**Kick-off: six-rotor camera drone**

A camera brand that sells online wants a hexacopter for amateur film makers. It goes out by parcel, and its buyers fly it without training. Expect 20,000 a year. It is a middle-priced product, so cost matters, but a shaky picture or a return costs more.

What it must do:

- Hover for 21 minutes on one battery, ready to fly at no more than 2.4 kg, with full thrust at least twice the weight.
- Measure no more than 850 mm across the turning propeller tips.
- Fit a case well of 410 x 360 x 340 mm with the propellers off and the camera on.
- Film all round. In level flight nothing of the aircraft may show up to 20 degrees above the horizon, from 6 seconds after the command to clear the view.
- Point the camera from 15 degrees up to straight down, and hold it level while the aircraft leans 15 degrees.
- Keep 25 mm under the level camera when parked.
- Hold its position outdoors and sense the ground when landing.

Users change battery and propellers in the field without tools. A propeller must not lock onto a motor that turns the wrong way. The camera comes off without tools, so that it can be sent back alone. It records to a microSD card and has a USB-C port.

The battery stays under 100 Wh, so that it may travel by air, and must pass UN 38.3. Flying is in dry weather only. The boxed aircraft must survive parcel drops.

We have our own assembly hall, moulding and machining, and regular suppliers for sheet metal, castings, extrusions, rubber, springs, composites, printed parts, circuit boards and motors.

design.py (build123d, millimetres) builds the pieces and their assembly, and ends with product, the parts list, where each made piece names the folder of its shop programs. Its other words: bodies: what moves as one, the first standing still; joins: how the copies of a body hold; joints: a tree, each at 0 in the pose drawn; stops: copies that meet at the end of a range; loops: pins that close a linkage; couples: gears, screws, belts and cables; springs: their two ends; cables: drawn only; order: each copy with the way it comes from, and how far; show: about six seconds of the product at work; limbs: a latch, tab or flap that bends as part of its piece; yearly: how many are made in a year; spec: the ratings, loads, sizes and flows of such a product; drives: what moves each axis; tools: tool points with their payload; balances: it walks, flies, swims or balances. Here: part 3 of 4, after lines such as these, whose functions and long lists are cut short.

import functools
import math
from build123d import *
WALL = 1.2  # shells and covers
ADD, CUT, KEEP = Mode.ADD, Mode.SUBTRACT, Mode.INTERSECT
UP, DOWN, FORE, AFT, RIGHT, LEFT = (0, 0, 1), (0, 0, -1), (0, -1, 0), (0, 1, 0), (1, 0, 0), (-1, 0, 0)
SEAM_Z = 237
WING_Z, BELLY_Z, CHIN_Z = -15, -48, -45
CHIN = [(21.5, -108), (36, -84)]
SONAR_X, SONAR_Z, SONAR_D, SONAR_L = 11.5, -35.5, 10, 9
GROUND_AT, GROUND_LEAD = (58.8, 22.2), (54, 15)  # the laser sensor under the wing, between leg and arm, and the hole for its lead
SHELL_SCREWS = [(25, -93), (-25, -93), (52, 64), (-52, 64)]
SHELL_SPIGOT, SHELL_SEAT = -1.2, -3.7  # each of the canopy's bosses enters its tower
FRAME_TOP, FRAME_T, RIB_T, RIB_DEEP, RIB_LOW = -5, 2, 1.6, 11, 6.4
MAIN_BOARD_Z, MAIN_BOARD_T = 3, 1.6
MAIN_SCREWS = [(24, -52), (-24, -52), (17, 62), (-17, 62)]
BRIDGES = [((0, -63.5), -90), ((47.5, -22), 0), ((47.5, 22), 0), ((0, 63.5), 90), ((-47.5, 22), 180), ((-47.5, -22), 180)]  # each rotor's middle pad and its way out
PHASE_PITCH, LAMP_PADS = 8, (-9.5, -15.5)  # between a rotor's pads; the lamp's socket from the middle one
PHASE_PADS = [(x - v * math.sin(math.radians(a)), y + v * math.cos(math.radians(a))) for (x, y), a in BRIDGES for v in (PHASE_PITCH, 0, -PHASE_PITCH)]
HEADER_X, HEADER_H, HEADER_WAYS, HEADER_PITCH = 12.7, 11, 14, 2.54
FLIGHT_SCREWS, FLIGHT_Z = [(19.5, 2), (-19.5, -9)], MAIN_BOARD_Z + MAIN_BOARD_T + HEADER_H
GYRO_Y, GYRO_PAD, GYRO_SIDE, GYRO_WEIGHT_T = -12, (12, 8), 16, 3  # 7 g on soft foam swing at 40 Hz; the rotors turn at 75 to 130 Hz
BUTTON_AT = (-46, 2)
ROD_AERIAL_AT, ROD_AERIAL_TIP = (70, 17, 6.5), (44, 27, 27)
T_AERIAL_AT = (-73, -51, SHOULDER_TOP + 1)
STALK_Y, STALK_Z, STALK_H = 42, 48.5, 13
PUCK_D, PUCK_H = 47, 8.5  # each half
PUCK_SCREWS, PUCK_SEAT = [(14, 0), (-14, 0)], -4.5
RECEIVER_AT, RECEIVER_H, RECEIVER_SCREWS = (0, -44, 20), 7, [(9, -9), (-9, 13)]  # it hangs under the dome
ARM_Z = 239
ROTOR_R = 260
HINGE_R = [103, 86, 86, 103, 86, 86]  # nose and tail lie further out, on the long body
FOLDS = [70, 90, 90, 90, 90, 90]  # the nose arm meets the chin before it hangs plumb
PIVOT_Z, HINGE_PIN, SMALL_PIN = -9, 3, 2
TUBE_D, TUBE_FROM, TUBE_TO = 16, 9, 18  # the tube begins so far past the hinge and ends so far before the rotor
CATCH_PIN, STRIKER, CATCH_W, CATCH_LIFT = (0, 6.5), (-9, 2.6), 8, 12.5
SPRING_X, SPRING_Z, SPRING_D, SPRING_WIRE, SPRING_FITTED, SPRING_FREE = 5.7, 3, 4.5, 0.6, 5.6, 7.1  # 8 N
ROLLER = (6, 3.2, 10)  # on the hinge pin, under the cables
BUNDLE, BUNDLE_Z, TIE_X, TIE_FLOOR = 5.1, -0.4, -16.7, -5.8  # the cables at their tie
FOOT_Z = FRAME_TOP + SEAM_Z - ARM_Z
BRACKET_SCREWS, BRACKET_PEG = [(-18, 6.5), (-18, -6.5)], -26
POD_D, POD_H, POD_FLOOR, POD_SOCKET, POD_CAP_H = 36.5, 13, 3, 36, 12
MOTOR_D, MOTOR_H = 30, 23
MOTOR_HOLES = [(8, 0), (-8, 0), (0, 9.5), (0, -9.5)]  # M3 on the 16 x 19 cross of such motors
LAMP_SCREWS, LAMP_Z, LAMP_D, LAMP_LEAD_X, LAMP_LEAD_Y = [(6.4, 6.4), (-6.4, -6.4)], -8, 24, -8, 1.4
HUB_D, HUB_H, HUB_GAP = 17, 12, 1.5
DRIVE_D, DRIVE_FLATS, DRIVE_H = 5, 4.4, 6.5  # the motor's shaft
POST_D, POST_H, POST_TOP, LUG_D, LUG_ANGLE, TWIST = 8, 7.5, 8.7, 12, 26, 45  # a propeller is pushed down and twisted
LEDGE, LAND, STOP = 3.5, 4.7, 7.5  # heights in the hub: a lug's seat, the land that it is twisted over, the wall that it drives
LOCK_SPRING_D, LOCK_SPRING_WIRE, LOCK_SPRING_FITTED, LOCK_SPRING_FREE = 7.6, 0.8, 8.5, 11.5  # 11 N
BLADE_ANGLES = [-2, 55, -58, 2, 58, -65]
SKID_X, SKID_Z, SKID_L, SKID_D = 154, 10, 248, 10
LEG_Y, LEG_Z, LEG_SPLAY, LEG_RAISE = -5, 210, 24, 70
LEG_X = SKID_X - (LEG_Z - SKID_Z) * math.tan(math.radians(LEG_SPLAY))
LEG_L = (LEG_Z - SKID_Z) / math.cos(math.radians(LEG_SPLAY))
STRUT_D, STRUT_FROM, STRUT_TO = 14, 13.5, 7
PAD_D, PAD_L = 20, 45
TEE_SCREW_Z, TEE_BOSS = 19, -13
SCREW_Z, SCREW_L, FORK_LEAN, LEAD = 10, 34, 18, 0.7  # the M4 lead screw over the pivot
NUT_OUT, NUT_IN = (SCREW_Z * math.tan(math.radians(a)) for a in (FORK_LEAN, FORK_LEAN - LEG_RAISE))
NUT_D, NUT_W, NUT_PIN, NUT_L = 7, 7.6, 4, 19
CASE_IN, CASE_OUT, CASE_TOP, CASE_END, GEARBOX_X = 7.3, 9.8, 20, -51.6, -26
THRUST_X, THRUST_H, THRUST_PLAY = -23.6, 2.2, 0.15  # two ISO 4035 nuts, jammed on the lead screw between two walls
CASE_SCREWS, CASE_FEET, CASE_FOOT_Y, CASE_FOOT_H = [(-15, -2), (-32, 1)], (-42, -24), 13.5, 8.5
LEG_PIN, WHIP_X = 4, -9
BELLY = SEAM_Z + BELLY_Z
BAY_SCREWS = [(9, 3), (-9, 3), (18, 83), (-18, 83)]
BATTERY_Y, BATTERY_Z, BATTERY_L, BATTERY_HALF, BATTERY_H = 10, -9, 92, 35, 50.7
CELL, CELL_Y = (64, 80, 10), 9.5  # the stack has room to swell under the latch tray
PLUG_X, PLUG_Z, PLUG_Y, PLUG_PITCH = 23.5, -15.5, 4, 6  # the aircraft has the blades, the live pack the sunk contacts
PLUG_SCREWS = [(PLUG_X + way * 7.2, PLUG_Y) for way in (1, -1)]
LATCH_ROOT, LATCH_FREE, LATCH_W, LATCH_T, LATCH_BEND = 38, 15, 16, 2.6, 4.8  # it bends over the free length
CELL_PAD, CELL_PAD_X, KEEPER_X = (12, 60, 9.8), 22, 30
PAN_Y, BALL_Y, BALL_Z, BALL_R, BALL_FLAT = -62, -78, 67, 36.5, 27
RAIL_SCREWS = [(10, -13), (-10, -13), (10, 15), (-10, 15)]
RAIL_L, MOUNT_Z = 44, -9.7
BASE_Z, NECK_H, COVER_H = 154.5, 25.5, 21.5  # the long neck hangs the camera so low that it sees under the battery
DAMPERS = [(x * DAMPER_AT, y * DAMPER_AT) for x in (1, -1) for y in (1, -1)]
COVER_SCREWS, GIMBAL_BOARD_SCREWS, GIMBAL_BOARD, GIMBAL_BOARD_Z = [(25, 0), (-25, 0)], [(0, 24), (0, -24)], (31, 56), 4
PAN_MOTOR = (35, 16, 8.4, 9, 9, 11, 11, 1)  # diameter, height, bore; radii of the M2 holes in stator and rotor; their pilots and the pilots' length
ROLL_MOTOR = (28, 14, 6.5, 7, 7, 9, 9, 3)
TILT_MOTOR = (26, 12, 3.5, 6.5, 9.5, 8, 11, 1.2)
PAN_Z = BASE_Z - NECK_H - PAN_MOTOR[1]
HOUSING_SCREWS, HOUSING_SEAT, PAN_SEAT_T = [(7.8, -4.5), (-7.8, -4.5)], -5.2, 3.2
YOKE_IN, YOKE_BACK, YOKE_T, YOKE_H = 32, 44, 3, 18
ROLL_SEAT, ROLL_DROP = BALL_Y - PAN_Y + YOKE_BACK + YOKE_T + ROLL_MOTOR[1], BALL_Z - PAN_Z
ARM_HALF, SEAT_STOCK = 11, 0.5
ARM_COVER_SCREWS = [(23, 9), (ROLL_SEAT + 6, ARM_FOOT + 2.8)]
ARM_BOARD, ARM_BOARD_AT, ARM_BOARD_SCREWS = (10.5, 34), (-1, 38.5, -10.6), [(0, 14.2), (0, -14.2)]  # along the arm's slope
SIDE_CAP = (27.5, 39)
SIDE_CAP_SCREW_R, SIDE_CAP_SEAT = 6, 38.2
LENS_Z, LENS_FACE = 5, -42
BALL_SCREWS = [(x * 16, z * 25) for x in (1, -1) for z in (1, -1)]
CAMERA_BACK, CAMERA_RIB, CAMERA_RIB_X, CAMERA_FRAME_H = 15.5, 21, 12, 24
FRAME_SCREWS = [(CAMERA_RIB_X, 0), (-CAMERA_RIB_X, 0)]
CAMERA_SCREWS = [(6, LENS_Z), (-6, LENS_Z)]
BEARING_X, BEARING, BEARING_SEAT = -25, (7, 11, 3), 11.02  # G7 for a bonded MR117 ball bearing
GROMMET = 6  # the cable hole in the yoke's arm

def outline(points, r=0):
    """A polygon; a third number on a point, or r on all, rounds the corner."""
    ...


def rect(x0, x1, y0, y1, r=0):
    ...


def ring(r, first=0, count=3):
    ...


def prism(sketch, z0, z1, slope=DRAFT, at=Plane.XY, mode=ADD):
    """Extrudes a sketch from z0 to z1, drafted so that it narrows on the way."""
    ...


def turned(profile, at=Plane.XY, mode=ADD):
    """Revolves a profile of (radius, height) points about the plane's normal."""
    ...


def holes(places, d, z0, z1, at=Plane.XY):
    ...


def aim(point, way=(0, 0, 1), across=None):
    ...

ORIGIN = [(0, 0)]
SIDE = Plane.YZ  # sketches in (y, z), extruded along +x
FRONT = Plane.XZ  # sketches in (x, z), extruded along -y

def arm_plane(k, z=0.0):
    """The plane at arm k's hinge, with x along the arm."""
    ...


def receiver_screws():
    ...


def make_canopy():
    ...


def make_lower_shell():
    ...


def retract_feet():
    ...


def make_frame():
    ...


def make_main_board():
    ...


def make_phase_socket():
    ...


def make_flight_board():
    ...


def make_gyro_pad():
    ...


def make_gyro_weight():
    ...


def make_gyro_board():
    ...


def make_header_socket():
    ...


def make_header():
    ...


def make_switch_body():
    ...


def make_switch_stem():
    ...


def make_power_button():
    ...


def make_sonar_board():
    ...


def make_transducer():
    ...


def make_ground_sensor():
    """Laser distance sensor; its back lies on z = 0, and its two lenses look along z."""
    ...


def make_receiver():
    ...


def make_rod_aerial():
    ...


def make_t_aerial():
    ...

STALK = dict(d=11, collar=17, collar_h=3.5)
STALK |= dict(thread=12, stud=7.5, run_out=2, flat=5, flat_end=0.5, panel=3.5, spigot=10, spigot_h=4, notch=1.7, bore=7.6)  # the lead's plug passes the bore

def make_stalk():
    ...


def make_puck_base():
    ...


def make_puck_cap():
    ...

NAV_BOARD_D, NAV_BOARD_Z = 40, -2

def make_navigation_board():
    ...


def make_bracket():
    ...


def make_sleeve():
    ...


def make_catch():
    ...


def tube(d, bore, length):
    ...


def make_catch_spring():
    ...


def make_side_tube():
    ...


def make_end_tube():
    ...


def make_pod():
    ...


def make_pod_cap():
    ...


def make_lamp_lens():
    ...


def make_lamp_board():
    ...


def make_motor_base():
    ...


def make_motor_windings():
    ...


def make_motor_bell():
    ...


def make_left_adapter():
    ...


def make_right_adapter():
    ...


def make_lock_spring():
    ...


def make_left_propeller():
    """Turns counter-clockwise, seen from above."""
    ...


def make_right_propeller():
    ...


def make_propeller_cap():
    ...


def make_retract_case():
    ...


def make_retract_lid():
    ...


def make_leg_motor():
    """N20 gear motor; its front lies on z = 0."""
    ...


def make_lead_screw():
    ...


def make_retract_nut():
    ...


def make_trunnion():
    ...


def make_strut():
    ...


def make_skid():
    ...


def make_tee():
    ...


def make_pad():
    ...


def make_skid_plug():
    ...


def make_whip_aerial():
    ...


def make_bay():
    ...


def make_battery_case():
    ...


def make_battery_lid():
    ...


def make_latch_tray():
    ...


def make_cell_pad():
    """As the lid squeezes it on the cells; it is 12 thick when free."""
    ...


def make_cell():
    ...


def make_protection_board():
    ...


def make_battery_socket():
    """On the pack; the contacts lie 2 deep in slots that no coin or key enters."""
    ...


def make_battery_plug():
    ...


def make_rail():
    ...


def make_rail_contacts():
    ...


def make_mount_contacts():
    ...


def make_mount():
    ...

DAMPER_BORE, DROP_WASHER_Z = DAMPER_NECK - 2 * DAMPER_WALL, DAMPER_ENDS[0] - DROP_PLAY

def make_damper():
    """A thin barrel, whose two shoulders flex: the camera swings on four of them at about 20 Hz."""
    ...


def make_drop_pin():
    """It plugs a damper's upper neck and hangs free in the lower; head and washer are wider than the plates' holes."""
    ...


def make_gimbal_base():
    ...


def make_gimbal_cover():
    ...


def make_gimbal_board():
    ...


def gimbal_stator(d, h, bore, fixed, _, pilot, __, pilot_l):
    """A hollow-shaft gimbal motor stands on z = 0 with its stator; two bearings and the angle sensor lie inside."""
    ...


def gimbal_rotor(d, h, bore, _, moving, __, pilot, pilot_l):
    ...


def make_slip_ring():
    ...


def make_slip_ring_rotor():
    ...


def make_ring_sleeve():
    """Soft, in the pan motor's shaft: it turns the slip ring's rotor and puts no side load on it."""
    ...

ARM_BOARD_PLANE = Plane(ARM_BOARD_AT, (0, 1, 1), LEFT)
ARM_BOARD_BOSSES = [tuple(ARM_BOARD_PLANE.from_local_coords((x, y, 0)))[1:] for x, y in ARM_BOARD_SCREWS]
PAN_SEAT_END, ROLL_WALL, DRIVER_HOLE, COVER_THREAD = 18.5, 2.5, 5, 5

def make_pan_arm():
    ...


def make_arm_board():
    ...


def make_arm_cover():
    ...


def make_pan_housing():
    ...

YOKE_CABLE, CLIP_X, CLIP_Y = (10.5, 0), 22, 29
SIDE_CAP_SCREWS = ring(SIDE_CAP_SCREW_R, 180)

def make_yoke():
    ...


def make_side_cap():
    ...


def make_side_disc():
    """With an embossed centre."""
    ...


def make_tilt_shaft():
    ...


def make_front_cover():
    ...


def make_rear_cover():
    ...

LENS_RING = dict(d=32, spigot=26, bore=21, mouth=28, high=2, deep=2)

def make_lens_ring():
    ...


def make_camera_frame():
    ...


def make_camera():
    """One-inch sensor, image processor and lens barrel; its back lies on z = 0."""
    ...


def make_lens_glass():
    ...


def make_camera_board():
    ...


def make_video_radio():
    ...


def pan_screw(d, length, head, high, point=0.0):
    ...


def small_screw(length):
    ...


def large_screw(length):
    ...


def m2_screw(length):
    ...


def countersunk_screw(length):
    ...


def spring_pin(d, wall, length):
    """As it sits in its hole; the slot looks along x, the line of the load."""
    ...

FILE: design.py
def thin_nut(d, flats, high):
    with BuildPart() as nut:
        prism(outline(ring(flats / math.sqrt(3), 0, 6)), 0, high, 0)
        holes(ORIGIN, d, 0, high)
    return nut.part


def make_cable_tie():
    """Drawn round the cables and the bracket's bridge, with the head toward +y."""
    r, low = BUNDLE / 2, TIE_FLOOR - BUNDLE_Z
    with BuildPart() as tie:
        prism(outline([(-r - 1, low - 1, 1), (r + 1, low - 1, 1), (r + 1, r + 1, r + 0.9), (-r - 1, r + 1, r + 0.9)]), -1.25, 1.25, 0)
        prism(rect(-2.5, 2.5, r + 0.4, r + 4, 1), -3.2, 1.5, 0)
        prism(outline([(-r, low), (r, low), (r, r, r - 0.1), (-r, r, r - 0.1)]), -4, 2, 0, mode=CUT)
    return tie.part


def make_cable_clip():
    """It sticks on z = 0; the cable runs along y."""
    with BuildPart() as clip:
        prism(outline([(-3.5, 0), (3.5, 0), (3.5, 0.6), (2, 0.6), (2, 3.6), (-1.4, 3.6), (-1.4, 2.9), (1.3, 2.9), (1.3, 0.6), (-3.5, 0.6)]), -3, 3, 0, FRONT)
    return clip.part


def make_grommet():
    r = GROMMET / 2
    with BuildPart() as sleeve:
        turned([(r - 0.5, -3.1), (r + 0.05, -3.1), (r + 0.05, 0), (r + 0.8, 0), (r + 0.8, 0.5), (r - 0.5, 0.5)])
    return sleeve.part


def make_bearing_inner():
    return tube(8.9, BEARING[0], BEARING[2])


def make_bearing_outer():
    return tube(BEARING[1], 9, BEARING[2])


# ---------------------------------------------------------------- places

ARMS = range(6)
BODY = Pos(0, 0, SEAM_Z)
HINGES = [arm_plane(k, ARM_Z).location for k in ARMS]
PODS = [HINGES[k] * Pos(ROTOR_R - HINGE_R[k], 0, 0) for k in ARMS]
MOTORS = [pod * Pos(0, 0, POD_FLOOR) for pod in PODS]
ROTORS = [Pos(MOTORS[k].position) * Rot(0, 0, BLADE_ANGLES[k]) for k in ARMS]
DRIVES = [Pos(side * LEG_X, LEG_Y, LEG_Z) * Rot(0, 0, turn) for side, turn in ((1, 0), (-1, 180))]
LEGS = [drive * Rot(0, -LEG_SPLAY, 0) for drive in DRIVES]
TEES = [leg * Pos(0, 0, -LEG_L) for leg in LEGS]
BOARD_TOP = MAIN_BOARD_Z + MAIN_BOARD_T
SONAR_Y = CHIN[0][1] + SONAR_L
PUCK = BODY * Pos(0, STALK_Y, STALK_Z + STALK_H + PUCK_H)
BAY = Pos(0, 0, BELLY)
BATTERY = BAY * Pos(0, BATTERY_Y, BATTERY_Z)
RAIL = Pos(0, PAN_Y, BELLY)
BASE = Pos(0, PAN_Y, BASE_Z)
PAN = Pos(0, PAN_Y, PAN_Z)
BALL = Pos(0, BALL_Y, BALL_Z)
PAN_MOTOR_AT = BASE * aim((0, 0, -NECK_H), DOWN, FORE)
ROLL_MOTOR_AT = PAN * aim((0, ROLL_SEAT, ROLL_DROP), FORE, RIGHT)
TILT_MOTOR_AT = BALL * aim((YOKE_IN, 0, 0), LEFT, FORE)
ARM_BOARD_FRAME = PAN * ARM_BOARD_PLANE.location
GYRO = BODY * Pos(0, GYRO_Y, FLIGHT_Z + 1.2)
HUBS = [rotor * Pos(0, 0, MOTOR_H + HUB_GAP) for rotor in ROTORS]
ADAPTERS = [rotor * Pos(0, 0, MOTOR_H) for rotor in ROTORS]
CLIPS = [BALL * place for s in (1, -1) for place in (aim((s * CLIP_X, YOKE_BACK, 0), FORE, UP), aim((s * YOKE_IN, CLIP_Y, 0), (-s, 0, 0), UP))]

if __name__ == "__main__":
    def copies(piece, places):
        return [place * piece for place in places]

    def screwed(screw, frames, places, z, way=UP):
        return [frame * aim((x, y, z), way) * screw for frame in frames for x, y in places]

    along_x, along_y = Location(SIDE), Location(FRONT)
    assembly = Compound(children=[
        BODY * make_frame(),  # Centre frame-1
        BODY * make_canopy(),  # Canopy-1
        BODY * make_lower_shell(),  # Lower shell-1
        *screwed(small_screw(9.5), [BODY], SHELL_SCREWS, SHELL_SEAT, DOWN),  # Shell screw
        BODY * Pos(0, 0, MAIN_BOARD_Z) * make_main_board(),  # Main board-1
        *screwed(small_screw(6.5), [BODY], MAIN_SCREWS, BOARD_TOP),  # Main board screw
        *copies(make_header_socket(), [BODY * Pos(x, 0, BOARD_TOP) for x in (HEADER_X, -HEADER_X)]),  # Header socket
        *copies(make_header(), [BODY * Pos(x, 0, BOARD_TOP) for x in (HEADER_X, -HEADER_X)]),  # Header
        *copies(make_phase_socket(), [BODY * Pos(x, y, BOARD_TOP) for x, y in PHASE_PADS]),  # Phase socket
        BODY * Pos(0, 0, FLIGHT_Z) * make_flight_board(),  # Flight controller board-1
        *screwed(small_screw(6.5), [BODY], FLIGHT_SCREWS, FLIGHT_Z + 1.2),  # Flight controller screw
        GYRO * make_gyro_pad(),  # Gyro pad-1
        GYRO * Pos(0, 0, GYRO_PAD[1]) * make_gyro_weight(),  # Gyro weight-1
        GYRO * Pos(0, 0, GYRO_PAD[1] + GYRO_WEIGHT_T) * make_gyro_board(),  # Gyro board-1
        BODY * Pos(*BUTTON_AT, BOARD_TOP) * Rot(0, 0, 90) * make_switch_body(),  # Power switch-1
        BODY * Pos(*BUTTON_AT, BOARD_TOP) * make_switch_stem(),  # Switch stem-1
        BODY * Pos(*BUTTON_AT, BOARD_TOP + 6.5) * make_power_button(),  # Power button-1
        BODY * aim((0, SONAR_Y, SONAR_Z), AFT, RIGHT) * make_sonar_board(),  # Sonar board-1
        *copies(make_transducer(), [BODY * aim((x, SONAR_Y, SONAR_Z), FORE, RIGHT) for x in (SONAR_X, -SONAR_X)]),  # Transducer
        BODY * aim((*GROUND_AT, WING_Z), DOWN, RIGHT) * make_ground_sensor(),  # Ground sensor-1
        BODY * Pos(RECEIVER_AT) * make_receiver(),  # Receiver-1
        *screwed(small_screw(13), [BODY], receiver_screws(), RECEIVER_AT[2], DOWN),  # Receiver screw
        BODY * Pos(ROD_AERIAL_AT) * make_rod_aerial(),  # Rod aerial-1
        BODY * Pos(T_AERIAL_AT) * make_t_aerial(),  # T aerial-1
        BODY * Pos(0, STALK_Y, STALK_Z) * make_stalk(),  # Stalk-1
        BODY * Pos(0, STALK_Y, STALK_Z - STALK["panel"] - 2) * thin_nut(STALK["thread"], 14, 2),  # Stalk nut-1
        PUCK * make_puck_base(),  # Puck base-1
        PUCK * make_puck_cap(),  # Puck cap-1
        PUCK * Pos(0, 0, NAV_BOARD_Z) * make_navigation_board(),  # Navigation board-1
        *screwed(small_screw(9.5), [PUCK], PUCK_SCREWS, PUCK_SEAT, DOWN),  # Puck screw

        *copies(make_bracket(), HINGES),  # Hinge bracket
        *screwed(large_screw(9.5), HINGES, BRACKET_SCREWS, FOOT_Z + 3),  # Bracket screw
        *copies(spring_pin(HINGE_PIN, 0.3, 26), [h * aim((0, -13, PIVOT_Z), AFT, RIGHT) for h in HINGES]),  # Hinge pin
        *copies(tube(*ROLLER), [h * aim((0, -ROLLER[2] / 2, PIVOT_Z), AFT) for h in HINGES]),  # Cable roller
        *copies(spring_pin(SMALL_PIN, 0.4, 26), [h * aim((STRIKER[0], -13, STRIKER[1]), AFT, RIGHT) for h in HINGES]),  # Striker pin
        *copies(make_sleeve(), HINGES),  # Root sleeve
        *copies(make_catch(), HINGES),  # Catch
        *copies(spring_pin(SMALL_PIN, 0.4, 16), [h * aim((CATCH_PIN[0], -8, CATCH_PIN[1]), AFT, RIGHT) for h in HINGES]),  # Catch pin
        *copies(make_catch_spring(), [h * Pos(SPRING_X, 0, SPRING_Z) for h in HINGES]),  # Catch spring
        *copies(make_cable_tie(), [h * aim((TIE_X, 0, BUNDLE_Z), RIGHT, AFT) for h in HINGES]),  # Cable tie
        *copies(make_end_tube(), [HINGES[k] * aim((TUBE_FROM, 0, 0), RIGHT, AFT) for k in ARMS if k % 3 == 0]),  # End arm tube
        *copies(make_side_tube(), [HINGES[k] * aim((TUBE_FROM, 0, 0), RIGHT, AFT) for k in ARMS if k % 3]),  # Side arm tube
        *copies(make_pod(), PODS),  # Motor pod
        *copies(make_pod_cap(), PODS),  # Pod cap
        *copies(make_lamp_lens(), PODS),  # Lamp lens
        *copies(make_lamp_board(), [pod * Pos(0, 0, LAMP_Z) for pod in PODS]),  # Lamp board
        *screwed(small_screw(9.5), PODS, LAMP_SCREWS, LAMP_Z - WALL, DOWN),  # Pod screw
        *copies(make_motor_base(), MOTORS),  # Rotor motor base
        *copies(make_motor_windings(), MOTORS),  # Rotor motor windings
        *copies(make_motor_bell(), ROTORS),  # Rotor motor bell
        *screwed(pan_screw(3, 5, 5.6, 2.4), PODS, MOTOR_HOLES, 1, DOWN),  # Motor screw
        *copies(make_left_adapter(), ADAPTERS[0::2]),  # Adapter A
        *copies(make_right_adapter(), ADAPTERS[1::2]),  # Adapter B
        *screwed(pan_screw(2.5, 6, 5, 2.1), ADAPTERS, ORIGIN, POST_TOP),  # Adapter screw
        *copies(make_lock_spring(), [a * Pos(0, 0, POST_H) for a in ADAPTERS]),  # Lock spring
        *copies(make_left_propeller(), HUBS[0::2]),  # Propeller A
        *copies(make_right_propeller(), HUBS[1::2]),  # Propeller B
        *copies(make_propeller_cap(), [hub * Pos(0, 0, HUB_H) for hub in HUBS]),  # Propeller cap

        *copies(make_retract_case(), DRIVES),  # Retract case
        *copies(make_retract_lid(), DRIVES),  # Retract lid
        *screwed(small_screw(16), [d * along_y for d in DRIVES], CASE_SCREWS, CASE_OUT),  # Case screw
        *screwed(large_screw(9.5), [BODY], retract_feet(), FRAME_TOP),  # Retract screw
        *copies(make_leg_motor(), [d * aim((GEARBOX_X, 0, SCREW_Z), RIGHT, AFT) for d in DRIVES]),  # Leg motor
        *copies(make_lead_screw(), [d * aim((GEARBOX_X, 0, SCREW_Z), RIGHT, AFT) for d in DRIVES]),  # Lead screw
        *copies(thin_nut(4, 7, THRUST_H), [d * aim((THRUST_X + n * THRUST_H, 0, SCREW_Z), RIGHT, AFT) for d in DRIVES for n in (0, 1)]),  # Thrust nut
        *copies(make_retract_nut(), [d * aim((NUT_OUT, 0, SCREW_Z), AFT, RIGHT) for d in DRIVES]),  # Retract nut
        *copies(spring_pin(LEG_PIN, 0.5, 20), [d * aim((0, -10, 0), AFT, RIGHT) for d in DRIVES]),  # Leg pin
        *copies(make_whip_aerial(), [d * Pos(WHIP_X, 0, -9) for d in DRIVES]),  # Whip aerial
        *copies(make_trunnion(), LEGS),  # Trunnion
        *copies(make_strut(), [t * aim((0, 0, STRUT_TO), UP, FORE) for t in TEES]),  # Strut
        *copies(make_tee(), TEES),  # Tee
        *copies(large_screw(9.5), [t * aim((TEE_BOSS, 0, TEE_SCREW_Z), LEFT) for t in TEES]),  # Tee screw
        *copies(make_skid(), [t * aim((0, -SKID_L / 2, 0), AFT) for t in TEES]),  # Skid
        *copies(make_pad(), [t * aim((0, way * (SKID_L - PAD_L) / 2, 0), AFT) for t in TEES for way in (1, -1)]),  # Skid pad
        *copies(make_skid_plug(), [t * aim((0, way * SKID_L / 2, 0), (0, way, 0)) for t in TEES for way in (1, -1)]),  # Skid plug

        BAY * make_bay(),  # Battery bay-1
        *screwed(large_screw(13), [BAY], BAY_SCREWS, -2.5, DOWN),  # Bay screw
        BAY * Pos(PLUG_X, 0, 0) * make_battery_plug(),  # Battery plug-1
        *screwed(small_screw(6.5), [BAY], PLUG_SCREWS, WALL),  # Plug screw
        BATTERY * make_battery_case(),  # Battery case-1
        BATTERY * make_battery_lid(),  # Battery lid-1
        BATTERY * make_latch_tray(),  # Latch tray-1
        *copies(make_cell_pad(), [BATTERY * Pos(x, 18, 0) for x in (CELL_PAD_X, -CELL_PAD_X)]),  # Cell pad
        *copies(make_cell(), [BATTERY * Pos(0, CELL_Y, WALL - BATTERY_H + k * CELL[2]) for k in range(4)]),  # Cell
        BATTERY * Pos(0, CELL_Y, 4 - BATTERY_H) * make_protection_board(),  # Protection module-1

        BATTERY * Pos(PLUG_X, 0, 0) * make_battery_socket(),  # Battery socket-1

        RAIL * make_rail(),  # Gimbal rail-1
        *screwed(large_screw(13), [RAIL], RAIL_SCREWS, -4.7, DOWN),  # Rail screw
        RAIL * Pos(0, -RAIL_L / 2, 0) * make_rail_contacts(),  # Rail contacts-1
        RAIL * Pos(0, -RAIL_L / 2, 0) * make_mount_contacts(),  # Mount contacts-1
        RAIL * make_mount(),  # Gimbal mount-1
        *copies(make_damper(), [BASE * Pos(x, y, 0) for x, y in DAMPERS]),  # Damper
        *copies(make_drop_pin(), [BASE * Pos(x, y, 0) for x, y in DAMPERS]),  # Drop pin
        *copies(tube(12, 4.3, 1), [BASE * Pos(x, y, DROP_WASHER_Z - 1) for x, y in DAMPERS]),  # Drop washer
        *screwed(large_screw(6.5), [BASE], DAMPERS, DROP_WASHER_Z - 1, DOWN),  # Drop screw
        BASE * make_gimbal_base(),  # Gimbal base-1
        BASE * make_gimbal_cover(),  # Gimbal cover-1
        *screwed(small_screw(9.5), [BASE], COVER_SCREWS, -2, DOWN),  # Cover screw
        BASE * Pos(0, 0, GIMBAL_BOARD_Z) * make_gimbal_board(),  # Gimbal board-1
        *screwed(small_screw(6.5), [BASE], GIMBAL_BOARD_SCREWS, GIMBAL_BOARD_Z + 1.2),  # Gimbal board screw
        BASE * Pos(0, 0, -NECK_H) * make_slip_ring(),  # Slip ring-1
        BASE * Pos(0, 0, -NECK_H) * make_slip_ring_rotor(),  # Slip ring rotor-1
        PAN * make_ring_sleeve(),  # Slip ring sleeve-1
        PAN_MOTOR_AT * gimbal_stator(*PAN_MOTOR),  # Pan stator-1
        PAN_MOTOR_AT * gimbal_rotor(*PAN_MOTOR),  # Pan rotor-1
        *screwed(m2_screw(5), [BASE], ring(PAN_MOTOR[3], -90), 2 - NECK_H),  # Pan screw
        PAN * make_pan_arm(),  # Pan arm-1
        PAN * make_pan_housing(),  # Pan housing-1
        *screwed(m2_screw(6), [PAN], ring(PAN_MOTOR[4], -90), -PAN_SEAT_T, DOWN),  # Pan arm screw
        *screwed(m2_screw(5), [PAN], HOUSING_SCREWS, HOUSING_SEAT, DOWN),  # Housing screw
        ARM_BOARD_FRAME * make_arm_board(),  # Arm board-1
        *screwed(m2_screw(5), [ARM_BOARD_FRAME], ARM_BOARD_SCREWS, 1),  # Arm board screw
        PAN * Pos(-ARM_HALF, 0, 0) * make_arm_cover(),  # Arm cover-1
        *screwed(m2_screw(5), [PAN * along_x], ARM_COVER_SCREWS, -ARM_HALF - 1.2, DOWN),  # Arm cover screw
        ROLL_MOTOR_AT * gimbal_stator(*ROLL_MOTOR),  # Roll stator-1
        ROLL_MOTOR_AT * gimbal_rotor(*ROLL_MOTOR),  # Roll rotor-1
        *screwed(m2_screw(5), [ROLL_MOTOR_AT], ring(ROLL_MOTOR[3]), -ROLL_WALL, DOWN),  # Roll screw
        BALL * make_yoke(),  # Yoke-1
        *screwed(m2_screw(6), [ROLL_MOTOR_AT], ring(ROLL_MOTOR[4]), ROLL_MOTOR[1] + YOKE_T),  # Yoke screw
        *copies(make_side_cap(), [BALL, BALL * Rot(0, 180, 0)]),  # Side cap
        *screwed(m2_screw(6), [BALL * along_x], ring(TILT_MOTOR[3]), YOKE_IN + YOKE_T),  # Tilt motor screw
        *screwed(countersunk_screw(6), [BALL * along_x, BALL * Rot(0, 180, 0) * along_x], SIDE_CAP_SCREWS, SIDE_CAP_SEAT),  # Side cap screw
        BALL * aim((-YOKE_IN, *YOKE_CABLE), RIGHT) * make_grommet(),  # Grommet-1
        *copies(make_cable_clip(), CLIPS),  # Cable clip
        *copies(make_side_disc(), [BALL * aim((way * SIDE_CAP[1], 0, 0), (way, 0, 0)) for way in (1, -1)]),  # Side disc
        TILT_MOTOR_AT * Rot(0, 0, 180) * gimbal_stator(*TILT_MOTOR),  # Tilt stator-1
        TILT_MOTOR_AT * gimbal_rotor(*TILT_MOTOR),  # Tilt rotor-1
        *screwed(m2_screw(5), [TILT_MOTOR_AT], ring(TILT_MOTOR[4]), TILT_MOTOR[1] + 2.5),  # Tilt screw
        BALL * aim((BEARING_X + BEARING[2], 0, 0), LEFT) * make_tilt_shaft(),  # Tilt shaft-1
        BALL * aim((BEARING_X, 0, 0), RIGHT) * make_bearing_inner(),  # Tilt bearing inner ring-1
        BALL * aim((BEARING_X, 0, 0), RIGHT) * make_bearing_outer(),  # Tilt bearing outer ring-1
        BALL * make_camera_frame(),  # Camera frame-1
        BALL * aim((0, CAMERA_BACK, LENS_Z), FORE, RIGHT) * make_camera(),  # Camera module-1
        *screwed(m2_screw(5), [BALL * along_y], CAMERA_SCREWS, -CAMERA_BACK - 2.5, DOWN),  # Camera screw
        BALL * Pos(0, 5, LENS_Z - 14) * make_video_radio(),  # Video radio-1
        BALL * aim((0, CAMERA_RIB, 0), AFT, RIGHT) * make_camera_board(),  # Camera board-1
        BALL * make_rear_cover(),  # Ball rear cover-1
        *screwed(m2_screw(6), [BALL * along_y], FRAME_SCREWS, -CAMERA_RIB - 2.5, DOWN),  # Rear cover screw
        BALL * make_front_cover(),  # Ball front cover-1
        *screwed(small_screw(9.5), [BALL * along_y], BALL_SCREWS, -2, DOWN),  # Front cover screw
        BALL * aim((0, LENS_FACE, LENS_Z), FORE) * make_lens_ring(),  # Lens ring-1
        BALL * aim((0, LENS_FACE + LENS_RING["deep"], LENS_Z), AFT) * make_lens_glass(),  # Lens glass-1
    ])


# ---------------------------------------------------------------- product

def spot(frame, x=0, y=0, z=0):
    return [round(v, 3) for v in (frame * Pos(x, y, z)).position]


def heading(frame, way):
    return [round(b - a, 6) for a, b in zip(frame.position, (frame * Pos(way)).position)]


def each(name, count, group=0):
    """The copies of a piece that belong to one arm, leg or place."""
    return [f"{name}-{group * count + n + 1}" for n in range(count)]


def one(names, k=0):
    return [f"{name}-{k + 1}" for name in names.split(", ")]


def made(name, material, finish, **more):
    return {name: {"folder": name.lower().replace(" ", "_"), "material": material, "finish": finish, **more}}


def bought(name, what, material=None, finish=None, grams=None, **more):
    details = {"material": material, "finish": finish, "grams": grams, **more}
    return {name: {"bought": what, **{key: value for key, value in details.items() if value is not None}}}


def slotted_pin(name, size, grams):
    return bought(name, f"slotted spring pin {size}", "spring steel", "oiled spring steel", grams, flexible=True)


def thread(male, d, pitch, start, end):
    return {"male": male, "d": d, "pitch": pitch, "from": list(start), "to": list(end)}


def tapped(places, z0, z1, d=2, pitch=0.4):
    return [thread(False, d, pitch, (x, y, z0), (x, y, z1)) for x, y in places]


def gimbal_motor(axis, sizes, grams):
    d, h, bore, fixed, moving, *_ = sizes
    what = f"brushless gimbal motor {d} x {h}, hollow shaft {bore}, a pilot on each face, 12 V 0.5 A, two ball bearings, magnetic angle sensor with PWM output"
    return {**bought(f"{axis} stator", what, "aluminium, copper and steel", "black anodised", 0.55 * grams, threads=tapped(ring(fixed), 0, 3.5)),
            **bought(f"{axis} rotor", what, "aluminium and steel", "black anodised", 0.45 * grams, threads=tapped(ring(moving), h, h - 3.5))}


GREY, DARK, BLACK, CARBON = "#46484b plastic", "#2c2d2f plastic", "#1b1b1d plastic", "#303133 plastic"
NYLON, SHELL = "PA6-GF30", "PC-ABS"
ROTOR_MOTOR = "brushless outrunner motor 2312, 730 KV, 16.8 V 12 A, two ball bearings, 5 mm shaft with two flats, tapped M2.5, leads with 2 mm bullet plugs"
LEG_MOTOR = "micro metal gear motor N20, 12 V, 300 rpm, 0.025 N m, with M4 x 34 lead screw"
SLIP_RING = "capsule slip ring 8 mm, 12 circuits, 1 A"
SWITCH = "tactile switch 6 x 6 x 9.5, surface mount, 3.6 N"
TILT_BEARING = "miniature ball bearing MR117 ZZ, 7 x 11 x 3"
SCREWS = {
    "TAPPING 2.2x6.5": "Main board screw, Flight controller screw, Plug screw, Gimbal board screw",
    "TAPPING 2.2x9.5": "Shell screw, Puck screw, Pod screw, Cover screw, Front cover screw", "TAPPING 2.2x13": "Receiver screw", "TAPPING 2.2x16": "Case screw",
    "TAPPING 2.9x6.5": "Drop screw", "TAPPING 2.9x9.5": "Bracket screw, Retract screw, Tee screw", "TAPPING 2.9x13": "Bay screw, Rail screw",
    "ISO7045 M3x5": "Motor screw", "ISO7045 M2.5x6": "Adapter screw",
    "ISO7045 M2x5": "Pan screw, Housing screw, Arm board screw, Arm cover screw, Roll screw, Tilt screw, Camera screw",
    "ISO7045 M2x6": "Pan arm screw, Yoke screw, Tilt motor screw, Rear cover screw", "ISO10642 M2x6": "Side cap screw"}

pieces = {
    **made("Centre frame", NYLON, BLACK), **made("Canopy", SHELL, GREY), **made("Lower shell", SHELL, DARK),
    **made("Power button", "PC", DARK), **made("Puck base", SHELL, DARK), **made("Puck cap", SHELL, DARK),
    **made("Stalk", "aluminium 6061-T6", "black anodised", threads=[thread(True, STALK["thread"], 1, (0, 0, -STALK["stud"]), (0, 0, -STALK["run_out"]))]),
    **made("Main board", "FR4", "black"), **made("Flight controller board", "FR4", "black"), **made("Sonar board", "FR4", "green"),
    **made("Navigation board", "FR4", "green"), **made("Lamp board", "FR4", "white"), **made("Gimbal board", "FR4", "green"), **made("Camera board", "FR4", "green"),
    **made("Arm board", "FR4", "green"), **made("Gyro board", "FR4", "green"), **made("Gyro weight", "brass C260", "brass"),
    **made("Hinge bracket", NYLON, BLACK), **made("Root sleeve", NYLON, BLACK), **made("Catch", NYLON, BLACK),
    **made("Catch spring", "stainless steel 304", "stainless steel"), **made("Lock spring", "stainless steel 304", "stainless steel"),
    **made("Motor pod", NYLON, DARK), **made("Pod cap", SHELL, DARK), **made("Lamp lens", "PC", "#d5d8d8 plastic"),
    **made("Propeller A", NYLON, "#55575a plastic"), **made("Propeller B", NYLON, "#55575a plastic"),
    **made("Propeller cap", "aluminium 5052-H32", "chrome"), **made("Adapter A", NYLON, BLACK), **made("Adapter B", NYLON, BLACK),
    **made("Retract case", NYLON, BLACK), **made("Retract lid", NYLON, BLACK), **made("Trunnion", NYLON, DARK),
    **made("Retract nut", "brass C360", "brass", threads=[thread(False, 4, LEAD, (-NUT_D / 2, 0, 0), (NUT_D / 2, 0, 0))]),
    **made("Tee", NYLON, DARK), **made("Skid pad", "foam", "#1e1e1f foam"), **made("Skid plug", SHELL, DARK),
    **made("Battery bay", SHELL, BLACK), **made("Battery case", "PC-ABS V0", DARK), **made("Battery lid", "PC-ABS V0", DARK), **made("Latch tray", "PC-ABS V0", DARK),
    **made("Gimbal rail", NYLON, BLACK), **made("Gimbal mount", SHELL, DARK), **made("Damper", "silicone", "#252527 rubber"), **made("Drop pin", NYLON, BLACK),
    **made("Gimbal base", NYLON, DARK), **made("Gimbal cover", SHELL, DARK), **made("Pan housing", SHELL, DARK), **made("Arm cover", SHELL, DARK),
    **made("Pan arm", "aluminium A380", "#2c2d2f paint", threads=[
        *tapped(HOUSING_SCREWS, -PAN_SEAT_T, 0),
        *(thread(False, 2, 0.4, (x, y, z), (x + COVER_THREAD, y, z)) for places, x in ((ARM_COVER_SCREWS, -ARM_HALF), (ARM_BOARD_BOSSES, ARM_BOARD_AT[0])) for y, z in places)]),
    **made("Yoke", "aluminium A380", "#2c2d2f paint", threads=[thread(False, 2, 0.4, (s * (YOKE_IN + YOKE_T), y, z), (s * YOKE_IN, y, z)) for s in (1, -1) for y, z in SIDE_CAP_SCREWS]),
    **made("Side cap", SHELL, BLACK), **made("Side disc", "aluminium 5052-H32", "grey anodised"), **made("Ball front cover", SHELL, BLACK), **made("Ball rear cover", SHELL, BLACK),
    **made("Tilt shaft", "brass C360", "brass"), **made("Lens ring", "aluminium 6061-T6", "grey anodised"),
    **made("Camera frame", "aluminium 6063-T6", "aluminium", threads=[thread(False, 2, 0.4, (x, CAMERA_RIB, 0), (x, CAMERA_BACK, 0)) for x in (CAMERA_RIB_X, -CAMERA_RIB_X)]),

    **bought("End arm tube", "carbon fibre tube 16 x 15, 130 long, both ends notched 3 x 5 in line", "carbon fibre", CARBON, 4.9),
    **bought("Side arm tube", "carbon fibre tube 16 x 15, 147 long, both ends notched 3 x 5 in line", "carbon fibre", CARBON, 5.5),
    **bought("Strut", "carbon fibre tube 14 x 12, 198 long, notched 3 x 5 at one end and drilled 3 in line at the other", "carbon fibre", CARBON, 12.6),
    **bought("Skid", "carbon fibre tube 10 x 8, 248 long", "carbon fibre", CARBON, 11),
    **bought("Rotor motor base", ROTOR_MOTOR, "aluminium 7075", "black anodised", 7.5, threads=tapped(MOTOR_HOLES, 0, 3.5, 3, 0.5)),
    **bought("Rotor motor windings", ROTOR_MOTOR, "copper on silicon steel", "copper", 23.5),
    **bought("Rotor motor bell", ROTOR_MOTOR, "aluminium and steel", "aluminium", 24, threads=tapped(ORIGIN, MOTOR_H + DRIVE_H, MOTOR_H + DRIVE_H - 5, 2.5, 0.45)),
    **bought("Leg motor", LEG_MOTOR, "steel", "zinc steel", 8.5),
    **bought("Lead screw", LEG_MOTOR, "steel", "steel", 3, threads=[thread(True, 4, LEAD, (0, 0, 1), (0, 0, SCREW_L))]),
    **gimbal_motor("Pan", PAN_MOTOR, 42), **gimbal_motor("Roll", ROLL_MOTOR, 28), **gimbal_motor("Tilt", TILT_MOTOR, 20),
    **bought("Slip ring", SLIP_RING, "plastic and gold contacts", BLACK, 3), **bought("Slip ring rotor", SLIP_RING, "plastic and gold contacts", BLACK, 1),
    **bought("Slip ring sleeve", "silicone tube 8.5 x 4.8, 3 long", "silicone", "black rubber", 0.14),
    **bought("Tilt bearing inner ring", TILT_BEARING, "bearing steel", "steel", 0.3), **bought("Tilt bearing outer ring", TILT_BEARING, "bearing steel", "steel", 0.4),
    **bought("Camera module", "camera module, 1-inch 20 MP sensor with lens, image processor and H.264 encoder, card and USB lines on its ribbon, 5 V 3.5 W", "glass and aluminium", BLACK, 70, threads=tapped([(x, 0) for x, _ in CAMERA_SCREWS], 0, 4)),
    **bought("Lens glass", "coated glass window 24 x 1", "glass", "#15181d glass", 1),
    **bought("Video radio", "5.8 GHz video radio module with two aerials, 5 V 1 W", "FR4 and tinplate", "steel", 8),
    **bought("Receiver", "2.4 GHz control receiver module, 5 V 0.3 W", "FR4 and plastic", BLACK, 9),
    **bought("Rod aerial", "2.4 GHz rod aerial with knuckle", "plastic and copper", DARK, 4),
    **bought("T aerial", "2.4 GHz T dipole aerial", "plastic and copper", DARK, 5),
    **bought("Whip aerial", "2.4 GHz whip aerial with sleeve tip", "plastic and copper", BLACK, 2),
    **bought("Transducer", "ultrasonic transducer 10 mm, 40 kHz", "aluminium", "grey anodised", 1),
    **bought("Ground sensor", "laser distance sensor 26.5 x 21 x 12, 0.1 to 7 m, beam 1 x 14 degrees with the wide side across the body, serial output, 5 V 0.5 W", "FR4 and plastic", BLACK, 5),
    **bought("Cell", "lithium polymer pouch cell 106480, 3.8 V, 5250 mAh, 15 C", "lithium polymer", "aluminium", 118),
    **bought("Protection module", "4S lithium protection and balancing module, 80 A, with fuse and thermistor, refuses to charge cells below 2 V", "FR4", "green", 12),
    **bought("Battery plug", "blade battery connector, plug with pointed blades, 80 A, with 12 AWG leads and XT60 socket", "nylon and plated copper", BLACK, 6),
    **bought("Battery socket", "blade battery connector, socket with sunk contacts, 80 A", "nylon and plated copper", BLACK, 4),
    **bought("Phase socket", "bullet socket 2 mm, 20 A", "brass", "gold", 0.2),
    **bought("Rail contacts", "spring contact block, 6 ways, 2 A", "nylon and plated brass", BLACK, 0.6),
    **bought("Mount contacts", "contact pad block, 6 ways, 2 A", "nylon and plated brass", BLACK, 0.8),
    **bought("Header socket", "surface-mount board stacking socket, 14 ways with one blanked, pitch 2.54, 3 A", "nylon and plated brass", BLACK, 1),
    **bought("Header", "surface-mount board stacking plug, 14 ways with one left out, pitch 2.54, 3 A", "nylon and plated brass", BLACK, 0.8),
    **bought("Power switch", SWITCH, "pa6", BLACK, 0.25), **bought("Switch stem", SWITCH, "pom", GREY, 0.088),
    **slotted_pin("Hinge pin", "ISO 13337 3 x 26, light duty, 3.5 kN", 0.5), **slotted_pin("Leg pin", "ISO 13337 4 x 20, light duty, 8 kN", 0.8),
    **slotted_pin("Striker pin", "ISO 8752 2 x 26, heavy duty, 2.82 kN", 0.39), **slotted_pin("Catch pin", "ISO 8752 2 x 16, heavy duty, 2.82 kN", 0.24),
    **bought("Cable tie", "cable tie 2.5 x 100, nylon, 80 N", "pa66", BLACK, 0.15, flexible=True),
    **bought("Cable roller", "round spacer M3 x 10, bore 3.2, outside 6, nylon", "pa66", "white plastic", 0.23),
    **bought("Cable clip", "self-adhesive cable clip for 2 mm", "pa66", BLACK, 0.06),
    **bought("Grommet", "flanged sleeve grommet for a 6 mm hole, bore 5, 3.1 long", "silicone", "black rubber", 0.05),
    **bought("Drop washer", "large or penny washer ISO7093 M4, 12 x 1, zinc steel", "mild steel", "blackened steel", 0.77),
    **bought("Gyro pad", "soft polyurethane foam pad 12 x 12 x 8, adhesive on both faces", "foam", "black foam", 0.1),
    **bought("Cell pad", "self-adhesive foam tape 12 x 12, 60 long", "foam", "black foam", 0.6),
    **bought("Stalk nut", "thin panel nut M12x1, hexagon 14, 2 thick, brass", "brass", "brass", 1, threads=tapped(ORIGIN, 0, 2, STALK["thread"], 1)),
    **bought("Thrust nut", "ISO4035 M4"),  # these nuts and all metric screws go in with thread locker
    **{name: {"bought": size, "finish": "blackened steel"} for size, names in SCREWS.items() for name in names.split(", ")},
}

bodies = {"frame": ["Centre frame-1"]}
joints, stops, springs, loops, couples, drives, groups = [], [], [], [], [], [], []
joins = [["Header socket-1", "Main board-1", "solder"], ["Header socket-2", "Main board-1", "solder"], ["Power switch-1", "Main board-1", "solder"],
         *([socket, "Main board-1", "solder"] for socket in each("Phase socket", len(PHASE_PADS))),
         ["Gyro pad-1", "Flight controller board-1", "glue"], ["Gyro weight-1", "Gyro pad-1", "glue"], ["Gyro board-1", "Gyro weight-1", "glue"],
         ["Header-1", "Flight controller board-1", "solder"], ["Header-2", "Flight controller board-1", "solder"],
         ["Header-1", "Header socket-1", "press"], ["Header-2", "Header socket-2", "press"],  # plugged in, on sprung contacts
         ["Power button-1", "Switch stem-1", "glue"],
         ["Transducer-1", "Sonar board-1", "solder"], ["Transducer-2", "Sonar board-1", "solder"],
         ["Transducer-1", "Lower shell-1", "glue"], ["Transducer-2", "Lower shell-1", "glue"],
         ["Ground sensor-1", "Lower shell-1", "glue"],
         ["Video radio-1", "Camera module-1", "glue"],  # double-sided tape, as for the cells and the side discs
         ["Rod aerial-1", "Canopy-1", "glue"], ["T aerial-1", "Canopy-1", "glue"], ["Stalk-1", "Puck base-1", "glue"],
         ["Battery lid-1", "Battery case-1", "weld"], ["Latch tray-1", "Battery lid-1", "weld"], ["Cell-1", "Battery case-1", "glue"], *([f"Cell-{n + 1}", f"Cell-{n}", "glue"] for n in (1, 2, 3)),
         *([pad, "Battery lid-1", "glue"] for pad in each("Cell pad", 2)), ["Protection module-1", "Cell-2", "glue"], ["Battery socket-1", "Battery case-1", "glue"],
         ["Rail contacts-1", "Gimbal rail-1", "glue"], ["Mount contacts-1", "Gimbal mount-1", "glue"],
         ["Gimbal mount-1", "Gimbal rail-1", "snap"],  # it slides off the rail when its tab is pushed
         *([damper, plate, "snap"] for damper in each("Damper", 4) for plate in ("Gimbal mount-1", "Gimbal base-1")),
         *([*one("Drop pin, Damper", k), "press"] for k in range(4)),
         ["Slip ring-1", "Gimbal base-1", "glue"], ["Slip ring sleeve-1", "Slip ring rotor-1", "press"], ["Slip ring sleeve-1", "Pan rotor-1", "press"],
         ["Tilt shaft-1", "Yoke-1", "glue"], ["Tilt bearing inner ring-1", "Tilt shaft-1", "glue"], ["Tilt bearing outer ring-1", "Camera frame-1", "glue"],  # retaining compound
         ["Grommet-1", "Yoke-1", "press"], *([clip, "Yoke-1", "glue"] for clip in each("Cable clip", 4)),
         ["Side disc-1", "Side cap-1", "glue"], ["Side disc-2", "Side cap-2", "glue"],
         ["Lens ring-1", "Ball front cover-1", "glue"], ["Lens glass-1", "Lens ring-1", "glue"]]


def put(names, way=None, travel=30, **more):
    step = {"put": [names] if isinstance(names, str) else names, **more}
    return {**step, "from": list(way), "travel": travel} if way else step


def waypoints(stretches):
    """Each stretch is a body, a frame, and points in that frame."""
    return [(body, Vector(spot(frame, *p))) for body, frame, run in stretches for p in run]


def tangents(points):
    steps = [(b - a).normalized() for (_, a), (_, b) in zip(points, points[1:])]
    return [(before + after).normalized() for before, after in zip(steps[:1] + steps, steps + steps[-1:])]


def wire(d, finish, points):
    return {"d": d, "finish": finish, "through": [[body, [round(v, 3) for v in p], [round(v, 4) for v in way]] for (body, p), way in zip(points, tangents(points))]}


def cable(d, finish, *stretches):
    return wire(d, finish, waypoints(stretches))


def cores(d, colours, *stretches, first=(), last=(), radius=0):
    """Cores that run side by side round one line; first and last hold a stretch for each core, where they part."""
    line, colours = waypoints(stretches), colours.split()
    runs, radius, across = [[] for _ in colours], radius or 0.51 * d / math.sin(math.pi / len(colours)), Vector(1, 0.6, 0.01)
    for (body, p), way in zip(line, tangents(line)):
        across = (across - way * across.dot(way)).normalized()
        for n, run in enumerate(runs):
            run.append((body, p + across.rotate(Axis((0, 0, 0), way), 360 * n / len(runs)) * radius))
    return [wire(d, f"{colour} rubber", waypoints(first[n:n + 1]) + run + waypoints(last[n:n + 1])) for n, (colour, run) in enumerate(zip(colours, runs))]


PAIR, THREE, FOUR, SIX = "red black", "red yellow black", "red white yellow black", "red orange white yellow grey black"
MOTOR_AND_SENSOR = f"{THREE} orange white grey"
cables, propellers = [], []
SPINS = [1, -1] * 3
FAR_AXIS = 1000  # a swing about an axis so far off is a straight push
PARKED = [0, 78, -78, 0, 78, -86]
for k in ARMS:
    n, hinge = k + 1, HINGES[k]
    arm_tube = f"Side arm tube-{k - k // 3}" if k % 3 else f"End arm tube-{k // 3 + 1}"
    prop, post = (f"{piece} {'AB'[k % 2]}-{k // 2 + 1}" for piece in ("Propeller", "Adapter"))
    bodies[f"arm {n}"] = [arm_tube, *one("Root sleeve, Catch pin, Catch spring, Motor pod, Pod cap, Lamp lens, Lamp board, Rotor motor base, Rotor motor windings", k),
                          *each("Pod screw", 2, k), *each("Motor screw", 4, k)]
    bodies[f"catch {n}"] = one("Catch", k)
    bodies[f"rotor {n}"] = [prop, post, *one("Rotor motor bell, Adapter screw, Lock spring, Propeller cap", k)]
    joins += [[arm_tube, f"Root sleeve-{n}", "glue"], [arm_tube, f"Motor pod-{n}", "glue"], [*one("Lamp lens, Pod cap", k), "glue"], [*one("Cable tie, Hinge bracket", k), "tie"],
              [*one("Hinge pin, Hinge bracket", k), "press"], [*one("Striker pin, Hinge bracket", k), "press"], [*one("Catch pin, Root sleeve", k), "press"],
              [f"Propeller cap-{n}", prop, "glue"], [f"Lock spring-{n}", post, "press"]]
    joints += [
        {"name": f"fold {n}", "type": "hinge", "on": "frame", "moves": f"arm {n}", "at": spot(hinge, z=PIVOT_Z), "axis": heading(hinge, AFT), "range": [0, FOLDS[k]],
         "after": {f"catch {n}": CATCH_LIFT, f"rotor {n}": SPINS[k] * (PARKED[k] - BLADE_ANGLES[k])}, "holds_by": one("Catch, Striker pin", k)},
        {"name": f"catch {n}", "type": "hinge", "on": f"arm {n}", "moves": f"catch {n}", "at": spot(hinge, CATCH_PIN[0], 0, CATCH_PIN[1]), "axis": heading(hinge, AFT), "range": [0, CATCH_LIFT]},
        {"name": f"rotor {n}", "type": "hinge", "on": f"arm {n}", "moves": f"rotor {n}", "at": spot(MOTORS[k]), "axis": [0, 0, SPINS[k]]}]
    stops += [{"joint": f"fold {n}", "at": 0, "between": one("Root sleeve, Hinge bracket", k)},
              {"joint": f"fold {n}", "at": FOLDS[k], "between": [f"Root sleeve-{n}", f"Hinge bracket-{n}" if k else "Lower shell-1"]},
              {"joint": f"catch {n}", "at": 0, "between": one("Catch, Root sleeve", k)}, {"joint": f"catch {n}", "at": CATCH_LIFT, "between": [f"Catch-{n}", arm_tube]}]
    springs += [{"copy": f"Catch spring-{n}", "from": [f"arm {n}", spot(hinge, SPRING_X, 0, SPRING_Z)], "to": [f"catch {n}", spot(hinge, SPRING_X, 0, SPRING_Z + SPRING_FITTED)]},
                {"copy": f"Lock spring-{n}", "from": [f"rotor {n}", spot(ADAPTERS[k], z=POST_H)], "to": [f"rotor {n}", spot(ADAPTERS[k], z=POST_H + LOCK_SPRING_FITTED)]}]
    drives += [{"joint": f"rotor {n}", "by": one("Rotor motor base, Rotor motor bell", k), "rated": 0.08, "peak": 0.15, "speed": 48000}]
    out, back, across = heading(hinge, RIGHT), heading(hinge, LEFT), heading(hinge, AFT)
    groups += [{"group": f"lamp {n}", "steps": [put(f"Pod cap-{n}"), put(f"Lamp lens-{n}", DOWN, 15)]},
               {"group": f"propeller {n}", "steps": [put(prop), put(f"Propeller cap-{n}", UP, 15)]},
               {"group": f"arm {n}", "steps": [
                   put(f"Motor pod-{n}"), put(one("Rotor motor base, Rotor motor windings, Rotor motor bell", k), UP, 20), put(each("Motor screw", 4, k), DOWN, 20),
                   put(post, UP, 15), put(f"Adapter screw-{n}", UP, 15), put(f"Lock spring-{n}", UP, 15),
                   put(f"Lamp board-{n}", DOWN, 15), put(f"@lamp {n}", DOWN, 20), put(each("Pod screw", 2, k), DOWN, 15),
                   put(arm_tube, back, 25), put(f"Root sleeve-{n}", back, 25), put(f"Cable roller-{n}", DOWN, 15), put(f"Hinge bracket-{n}", back, 20), put(f"Hinge pin-{n}", across, 30),
                   put(f"Catch spring-{n}", UP, 15), put(f"Catch-{n}", UP, 15), put(f"Catch pin-{n}", across, 25), put(f"Striker pin-{n}", across, 30),
                   put(f"Cable tie-{n}", in_place="tied")]}]
    push = {"at": spot(Pos(HUBS[k].position), y=-FAR_AXIS), "axis": list(LEFT), "angle": math.degrees((LAND - LEDGE + 0.1) / FAR_AXIS)}
    propellers += [put(f"@propeller {n}", turn=push, path=[[0, 0, -0.05], [0, 0, 25]], lead=-SPINS[k] * 0.05 * 360 / TWIST, at=spot(HUBS[k]))]  # off again by push, twist and lift
    (x, y), way = BRIDGES[k]
    bridge = BODY * Pos(x, y, MAIN_BOARD_Z) * Rot(0, 0, way)
    slack = lambda y: [(x, y, 3.9 * (-1) ** i) for i, x in enumerate(range(38, 100, 20))]  # a wave in the tube, which the fold draws out
    cables += cores(1.6, THREE, ("frame", hinge, [(-25, -0.7, 5.4), (-20.5, -0.7, BUNDLE_Z + 0.6), (-14, -0.7, BUNDLE_Z - 0.3), (-7, -0.7, -2.2)]), (f"arm {n}", hinge, [(3, -0.7, -2.6), (18, -0.7, -3.6), *slack(-0.7)]),
                    (f"arm {n}", PODS[k], [(-34, 0, 1), (-19, 0, 4.6), (-13, 0, 4.8)]),
                    first=[("frame", bridge, [(0, v, MAIN_BOARD_T), (0.5, v, 5.5), (3, 0.8 * v, 6.6)]) for v in (PHASE_PITCH, 0, -PHASE_PITCH)])
    cables += cores(0.7, PAIR, ("frame", bridge, [(*LAMP_PADS, MAIN_BOARD_T), (LAMP_PADS[0] + 2, LAMP_PADS[1] + 1, MAIN_BOARD_T + 5)]),
                    ("frame", hinge, [(-27, 2.4, 7.4), (-21, 1.9, BUNDLE_Z + 1.6), (-14, 1.7, BUNDLE_Z), (-7, 2, -2.2)]), (f"arm {n}", hinge, [(3, 2.4, -2.6), (18, 2.4, -3.6), *slack(2.4)]),
                    (f"arm {n}", PODS[k], [(-30, 1, -3.5), (-15, 0, -3.5), (-11.5, 0, -3.7)]),
                    last=[(f"arm {n}", PODS[k], [(LAMP_LEAD_X, y, LAMP_Z + 1)]) for y in (LAMP_LEAD_Y, -LAMP_LEAD_Y)])

for k, side in enumerate(("left", "right")):
    n, drive, leg = k + 1, DRIVES[k], LEGS[k]
    across, out, down = heading(drive, AFT), heading(drive, RIGHT), heading(leg, DOWN)
    bodies[f"{side} leg"] = [*one("Trunnion, Strut, Tee, Tee screw, Skid", k), *each("Skid pad", 2, k), *each("Skid plug", 2, k)]
    bodies[f"{side} nut"], bodies[f"{side} screw"] = one("Retract nut", k), [f"Lead screw-{n}", *each("Thrust nut", 2, k)]
    joins += [[*one("Strut, Trunnion", k), "glue"], [*one("Skid, Tee", k), "glue"], [*one("Leg pin, Retract case", k), "press"], [*one("Leg pin, Retract lid", k), "press"],
              [*one("Whip aerial, Retract case", k), "glue"], [*one("Whip aerial, Retract lid", k), "glue"], *([nut, f"Lead screw-{n}", "glue"] for nut in each("Thrust nut", 2, k)),
              *([piece, f"Skid-{n}", "glue"] for piece in each("Skid pad", 2, k) + each("Skid plug", 2, k))]
    joints += [{"name": f"{side} leg", "type": "hinge", "on": "frame", "moves": f"{side} leg", "at": spot(drive), "axis": heading(drive, FORE), "range": [0, LEG_RAISE]},
               {"name": f"{side} nut", "type": "slide", "on": "frame", "moves": f"{side} nut", "at": spot(drive, NUT_OUT, 0, SCREW_Z), "axis": heading(drive, LEFT), "range": [0, NUT_OUT - NUT_IN]},
               {"name": f"{side} screw", "type": "hinge", "on": "frame", "moves": f"{side} screw", "at": spot(drive, GEARBOX_X, 0, SCREW_Z), "axis": out}]
    stops += [{"joint": f"{side} nut", "at": at, "between": one("Retract nut, Retract case", k)} for at in (0, NUT_OUT - NUT_IN)]
    loops += [{"between": [f"{side} leg", f"{side} nut"], "at": spot(drive, NUT_OUT, 0, SCREW_Z), "axis": across, "type": "slot", "along": heading(drive * Rot(0, FORK_LEAN, 0), UP)}]
    couples += [{"follows": f"{side} screw", "drive": f"{side} nut", "ratio": 360 / LEAD, "between": one("Lead screw, Retract nut", k)}]
    drives += [{"joint": f"{side} leg", "by": one("Leg motor, Lead screw", k), "rated": 0.22, "peak": 0.8, "speed": 15}]  # it needs no brake: the screw locks itself
    groups += [{"group": f"{side} spindle", "steps": [put(one("Leg motor, Lead screw", k)), *(put(nut, out, 35) for nut in each("Thrust nut", 2, k)), put(f"Retract nut-{n}", out, 12),
                                                      put(f"Trunnion-{n}", heading(drive * Rot(0, FORK_LEAN, 0), DOWN), 20)]},
               {"group": f"{side} drive", "steps": [put(f"Retract case-{n}"), put(f"@{side} spindle", heading(drive, FORE), 25), put(f"Retract lid-{n}", heading(drive, FORE), 15),
                                                    put(each("Case screw", 2, k), heading(drive, FORE), 25), put(f"Leg pin-{n}", across, 30), put(f"Whip aerial-{n}", DOWN, 10)]},
               {"group": f"{side} skid", "steps": [put(f"Tee-{n}"), put(f"Skid-{n}", across, 150),
                                                   *(put(each(piece, 2, k)[end], heading(drive, way), 50) for piece in ("Skid pad", "Skid plug") for end, way in enumerate((AFT, FORE))),
                                                   put(f"Strut-{n}", heading(leg, UP), 25), put(f"Tee screw-{n}", heading(leg, LEFT), 12)]}]

bodies |= {
    "battery": [*one("Battery case, Battery lid, Latch tray, Protection module, Battery socket"), *each("Cell", 4), *each("Cell pad", 2)],
    "button": one("Switch stem, Power button"),
    "pan": [*one("Pan rotor, Slip ring rotor, Slip ring sleeve, Pan arm, Pan housing, Arm board, Arm cover, Roll stator"), *each("Pan arm screw", 3), *each("Housing screw", 2),
            *each("Arm board screw", 2), *each("Arm cover screw", 2), *each("Roll screw", 3)],
    "roll": [*one("Roll rotor, Yoke, Grommet, Tilt stator, Tilt shaft, Tilt bearing inner ring"), *each("Yoke screw", 3), *each("Side cap", 2), *each("Side disc", 2),
             *each("Tilt motor screw", 3), *each("Side cap screw", 6), *each("Cable clip", 4)],
    "camera": [*one("Tilt rotor, Tilt bearing outer ring, Camera frame, Camera module, Video radio, Camera board, Ball rear cover, Ball front cover, Lens ring, Lens glass"),
               *each("Tilt screw", 3), *each("Camera screw", 2), *each("Rear cover screw", 2), *each("Front cover screw", 4)]}
joints += [
    {"name": "pan", "type": "hinge", "on": "frame", "moves": "pan", "at": spot(PAN), "axis": list(UP)},
    {"name": "roll", "type": "hinge", "on": "pan", "moves": "roll", "at": spot(BALL), "axis": list(AFT), "range": [-40, 40]},
    {"name": "tilt", "type": "hinge", "on": "roll", "moves": "camera", "at": spot(BALL), "axis": list(RIGHT), "range": [-40, 110]},  # 15 up to 90 down against the horizon, with the aircraft 25 nose down or 20 nose up
    {"name": "battery", "type": "slide", "on": "frame", "moves": "battery", "at": spot(BATTERY), "axis": list(AFT), "range": [0, 85], "comes_out": True,
     "after": {"battery latch": LATCH_BEND}, "holds_by": ["Battery lid-1", "Battery bay-1"]},
    {"name": "button", "type": "slide", "on": "frame", "moves": "button", "at": spot(BODY, *BUTTON_AT, BOARD_TOP), "axis": list(DOWN), "range": [0, 0.25]}]
stops += [{"joint": "battery", "at": 0, "between": ["Battery socket-1", "Battery plug-1"]}]
drives += [{"joint": "pan", "by": ["Pan stator-1", "Pan rotor-1"], "rated": 0.07, "peak": 0.12, "speed": 120},
           {"joint": "roll", "by": ["Roll stator-1", "Roll rotor-1"], "rated": 0.04, "peak": 0.07, "speed": 120},
           {"joint": "tilt", "by": ["Tilt stator-1", "Tilt rotor-1"], "rated": 0.03, "peak": 0.05, "speed": 30}]

groups += [
    {"group": "main board", "steps": [put("Main board-1"), put(each("Header socket", 2), UP), put(each("Phase socket", len(PHASE_PADS)), UP),
                                      put(one("Power switch, Switch stem"), UP), put("Power button-1", UP)]},
    {"group": "flight controller", "steps": [put("Flight controller board-1"), put(each("Header", 2), DOWN), put("Gyro pad-1", UP), put("Gyro weight-1", UP), put("Gyro board-1", UP)]},
    {"group": "sonar", "steps": [put("Sonar board-1"), put(each("Transducer", 2), FORE)]},
    {"group": "rail", "steps": [put("Gimbal rail-1"), put("Rail contacts-1", UP)]},
    {"group": "lower shell", "steps": [put("Lower shell-1"), put("@sonar", path=[[0, 10, 0], [0, 0, 50]]), put("Ground sensor-1", DOWN), put("Battery plug-1", DOWN), put(each("Plug screw", 2), UP, 60), put("@rail", DOWN)]},
    {"group": "puck", "steps": [put("Puck base-1"), put("Navigation board-1", UP), put("Puck cap-1", UP), put(each("Puck screw", 2), DOWN), put("Stalk-1", DOWN)]},
    {"group": "canopy", "steps": [put("Canopy-1"), put("@puck", UP), put("Stalk nut-1", DOWN, 50), put("Rod aerial-1", RIGHT), put("T aerial-1", UP),
                                  put("Receiver-1", DOWN), put(each("Receiver screw", 2), DOWN)]},
    {"group": "battery lid", "steps": [put("Battery lid-1"), put("Latch tray-1", DOWN), put(each("Cell pad", 2), DOWN)]},
    {"group": "battery", "steps": [put("Battery case-1"), *(put(cell, UP, 55) for cell in each("Cell", 4)), put("Protection module-1", UP, 55),
                                   put("Battery socket-1", UP), put("@battery lid", UP)]},
    {"group": "lens", "steps": [put("Ball front cover-1"), put("Lens ring-1", FORE), put("Lens glass-1", AFT, 45)]},
    {"group": "ball", "steps": [
        put("Camera frame-1"), put(one("Tilt stator, Tilt rotor"), RIGHT), put(each("Tilt screw", 3), LEFT, 55),
        put(one("Tilt bearing inner ring, Tilt bearing outer ring"), LEFT), put("Camera module-1", FORE, 40), put(each("Camera screw", 2), AFT), put("Video radio-1", DOWN),
        put("Camera board-1", AFT), put("Ball rear cover-1", AFT), put(each("Rear cover screw", 2), AFT), put("@lens", FORE, 45), put(each("Front cover screw", 4), AFT, 45)]},
    {"group": "yoke", "steps": [
        put("Yoke-1"), put("Grommet-1", path=[[10, 0, 0], [0, 0, 20]]), put(each("Cable clip", 4), UP), put(one("Roll stator, Roll rotor"), AFT), put(each("Yoke screw", 3), FORE, 60),
        put("@ball", path=[[-TILT_MOTOR[7] - 0.3, 0, 0], [0, -50, 0]]), put(each("Tilt motor screw", 3), RIGHT), put("Tilt shaft-1", LEFT),
        *(step for k, way in enumerate((RIGHT, LEFT)) for step in (put(one("Side cap", k), way), put(each("Side cap screw", 3, k), way), put(one("Side disc", k), way)))]},
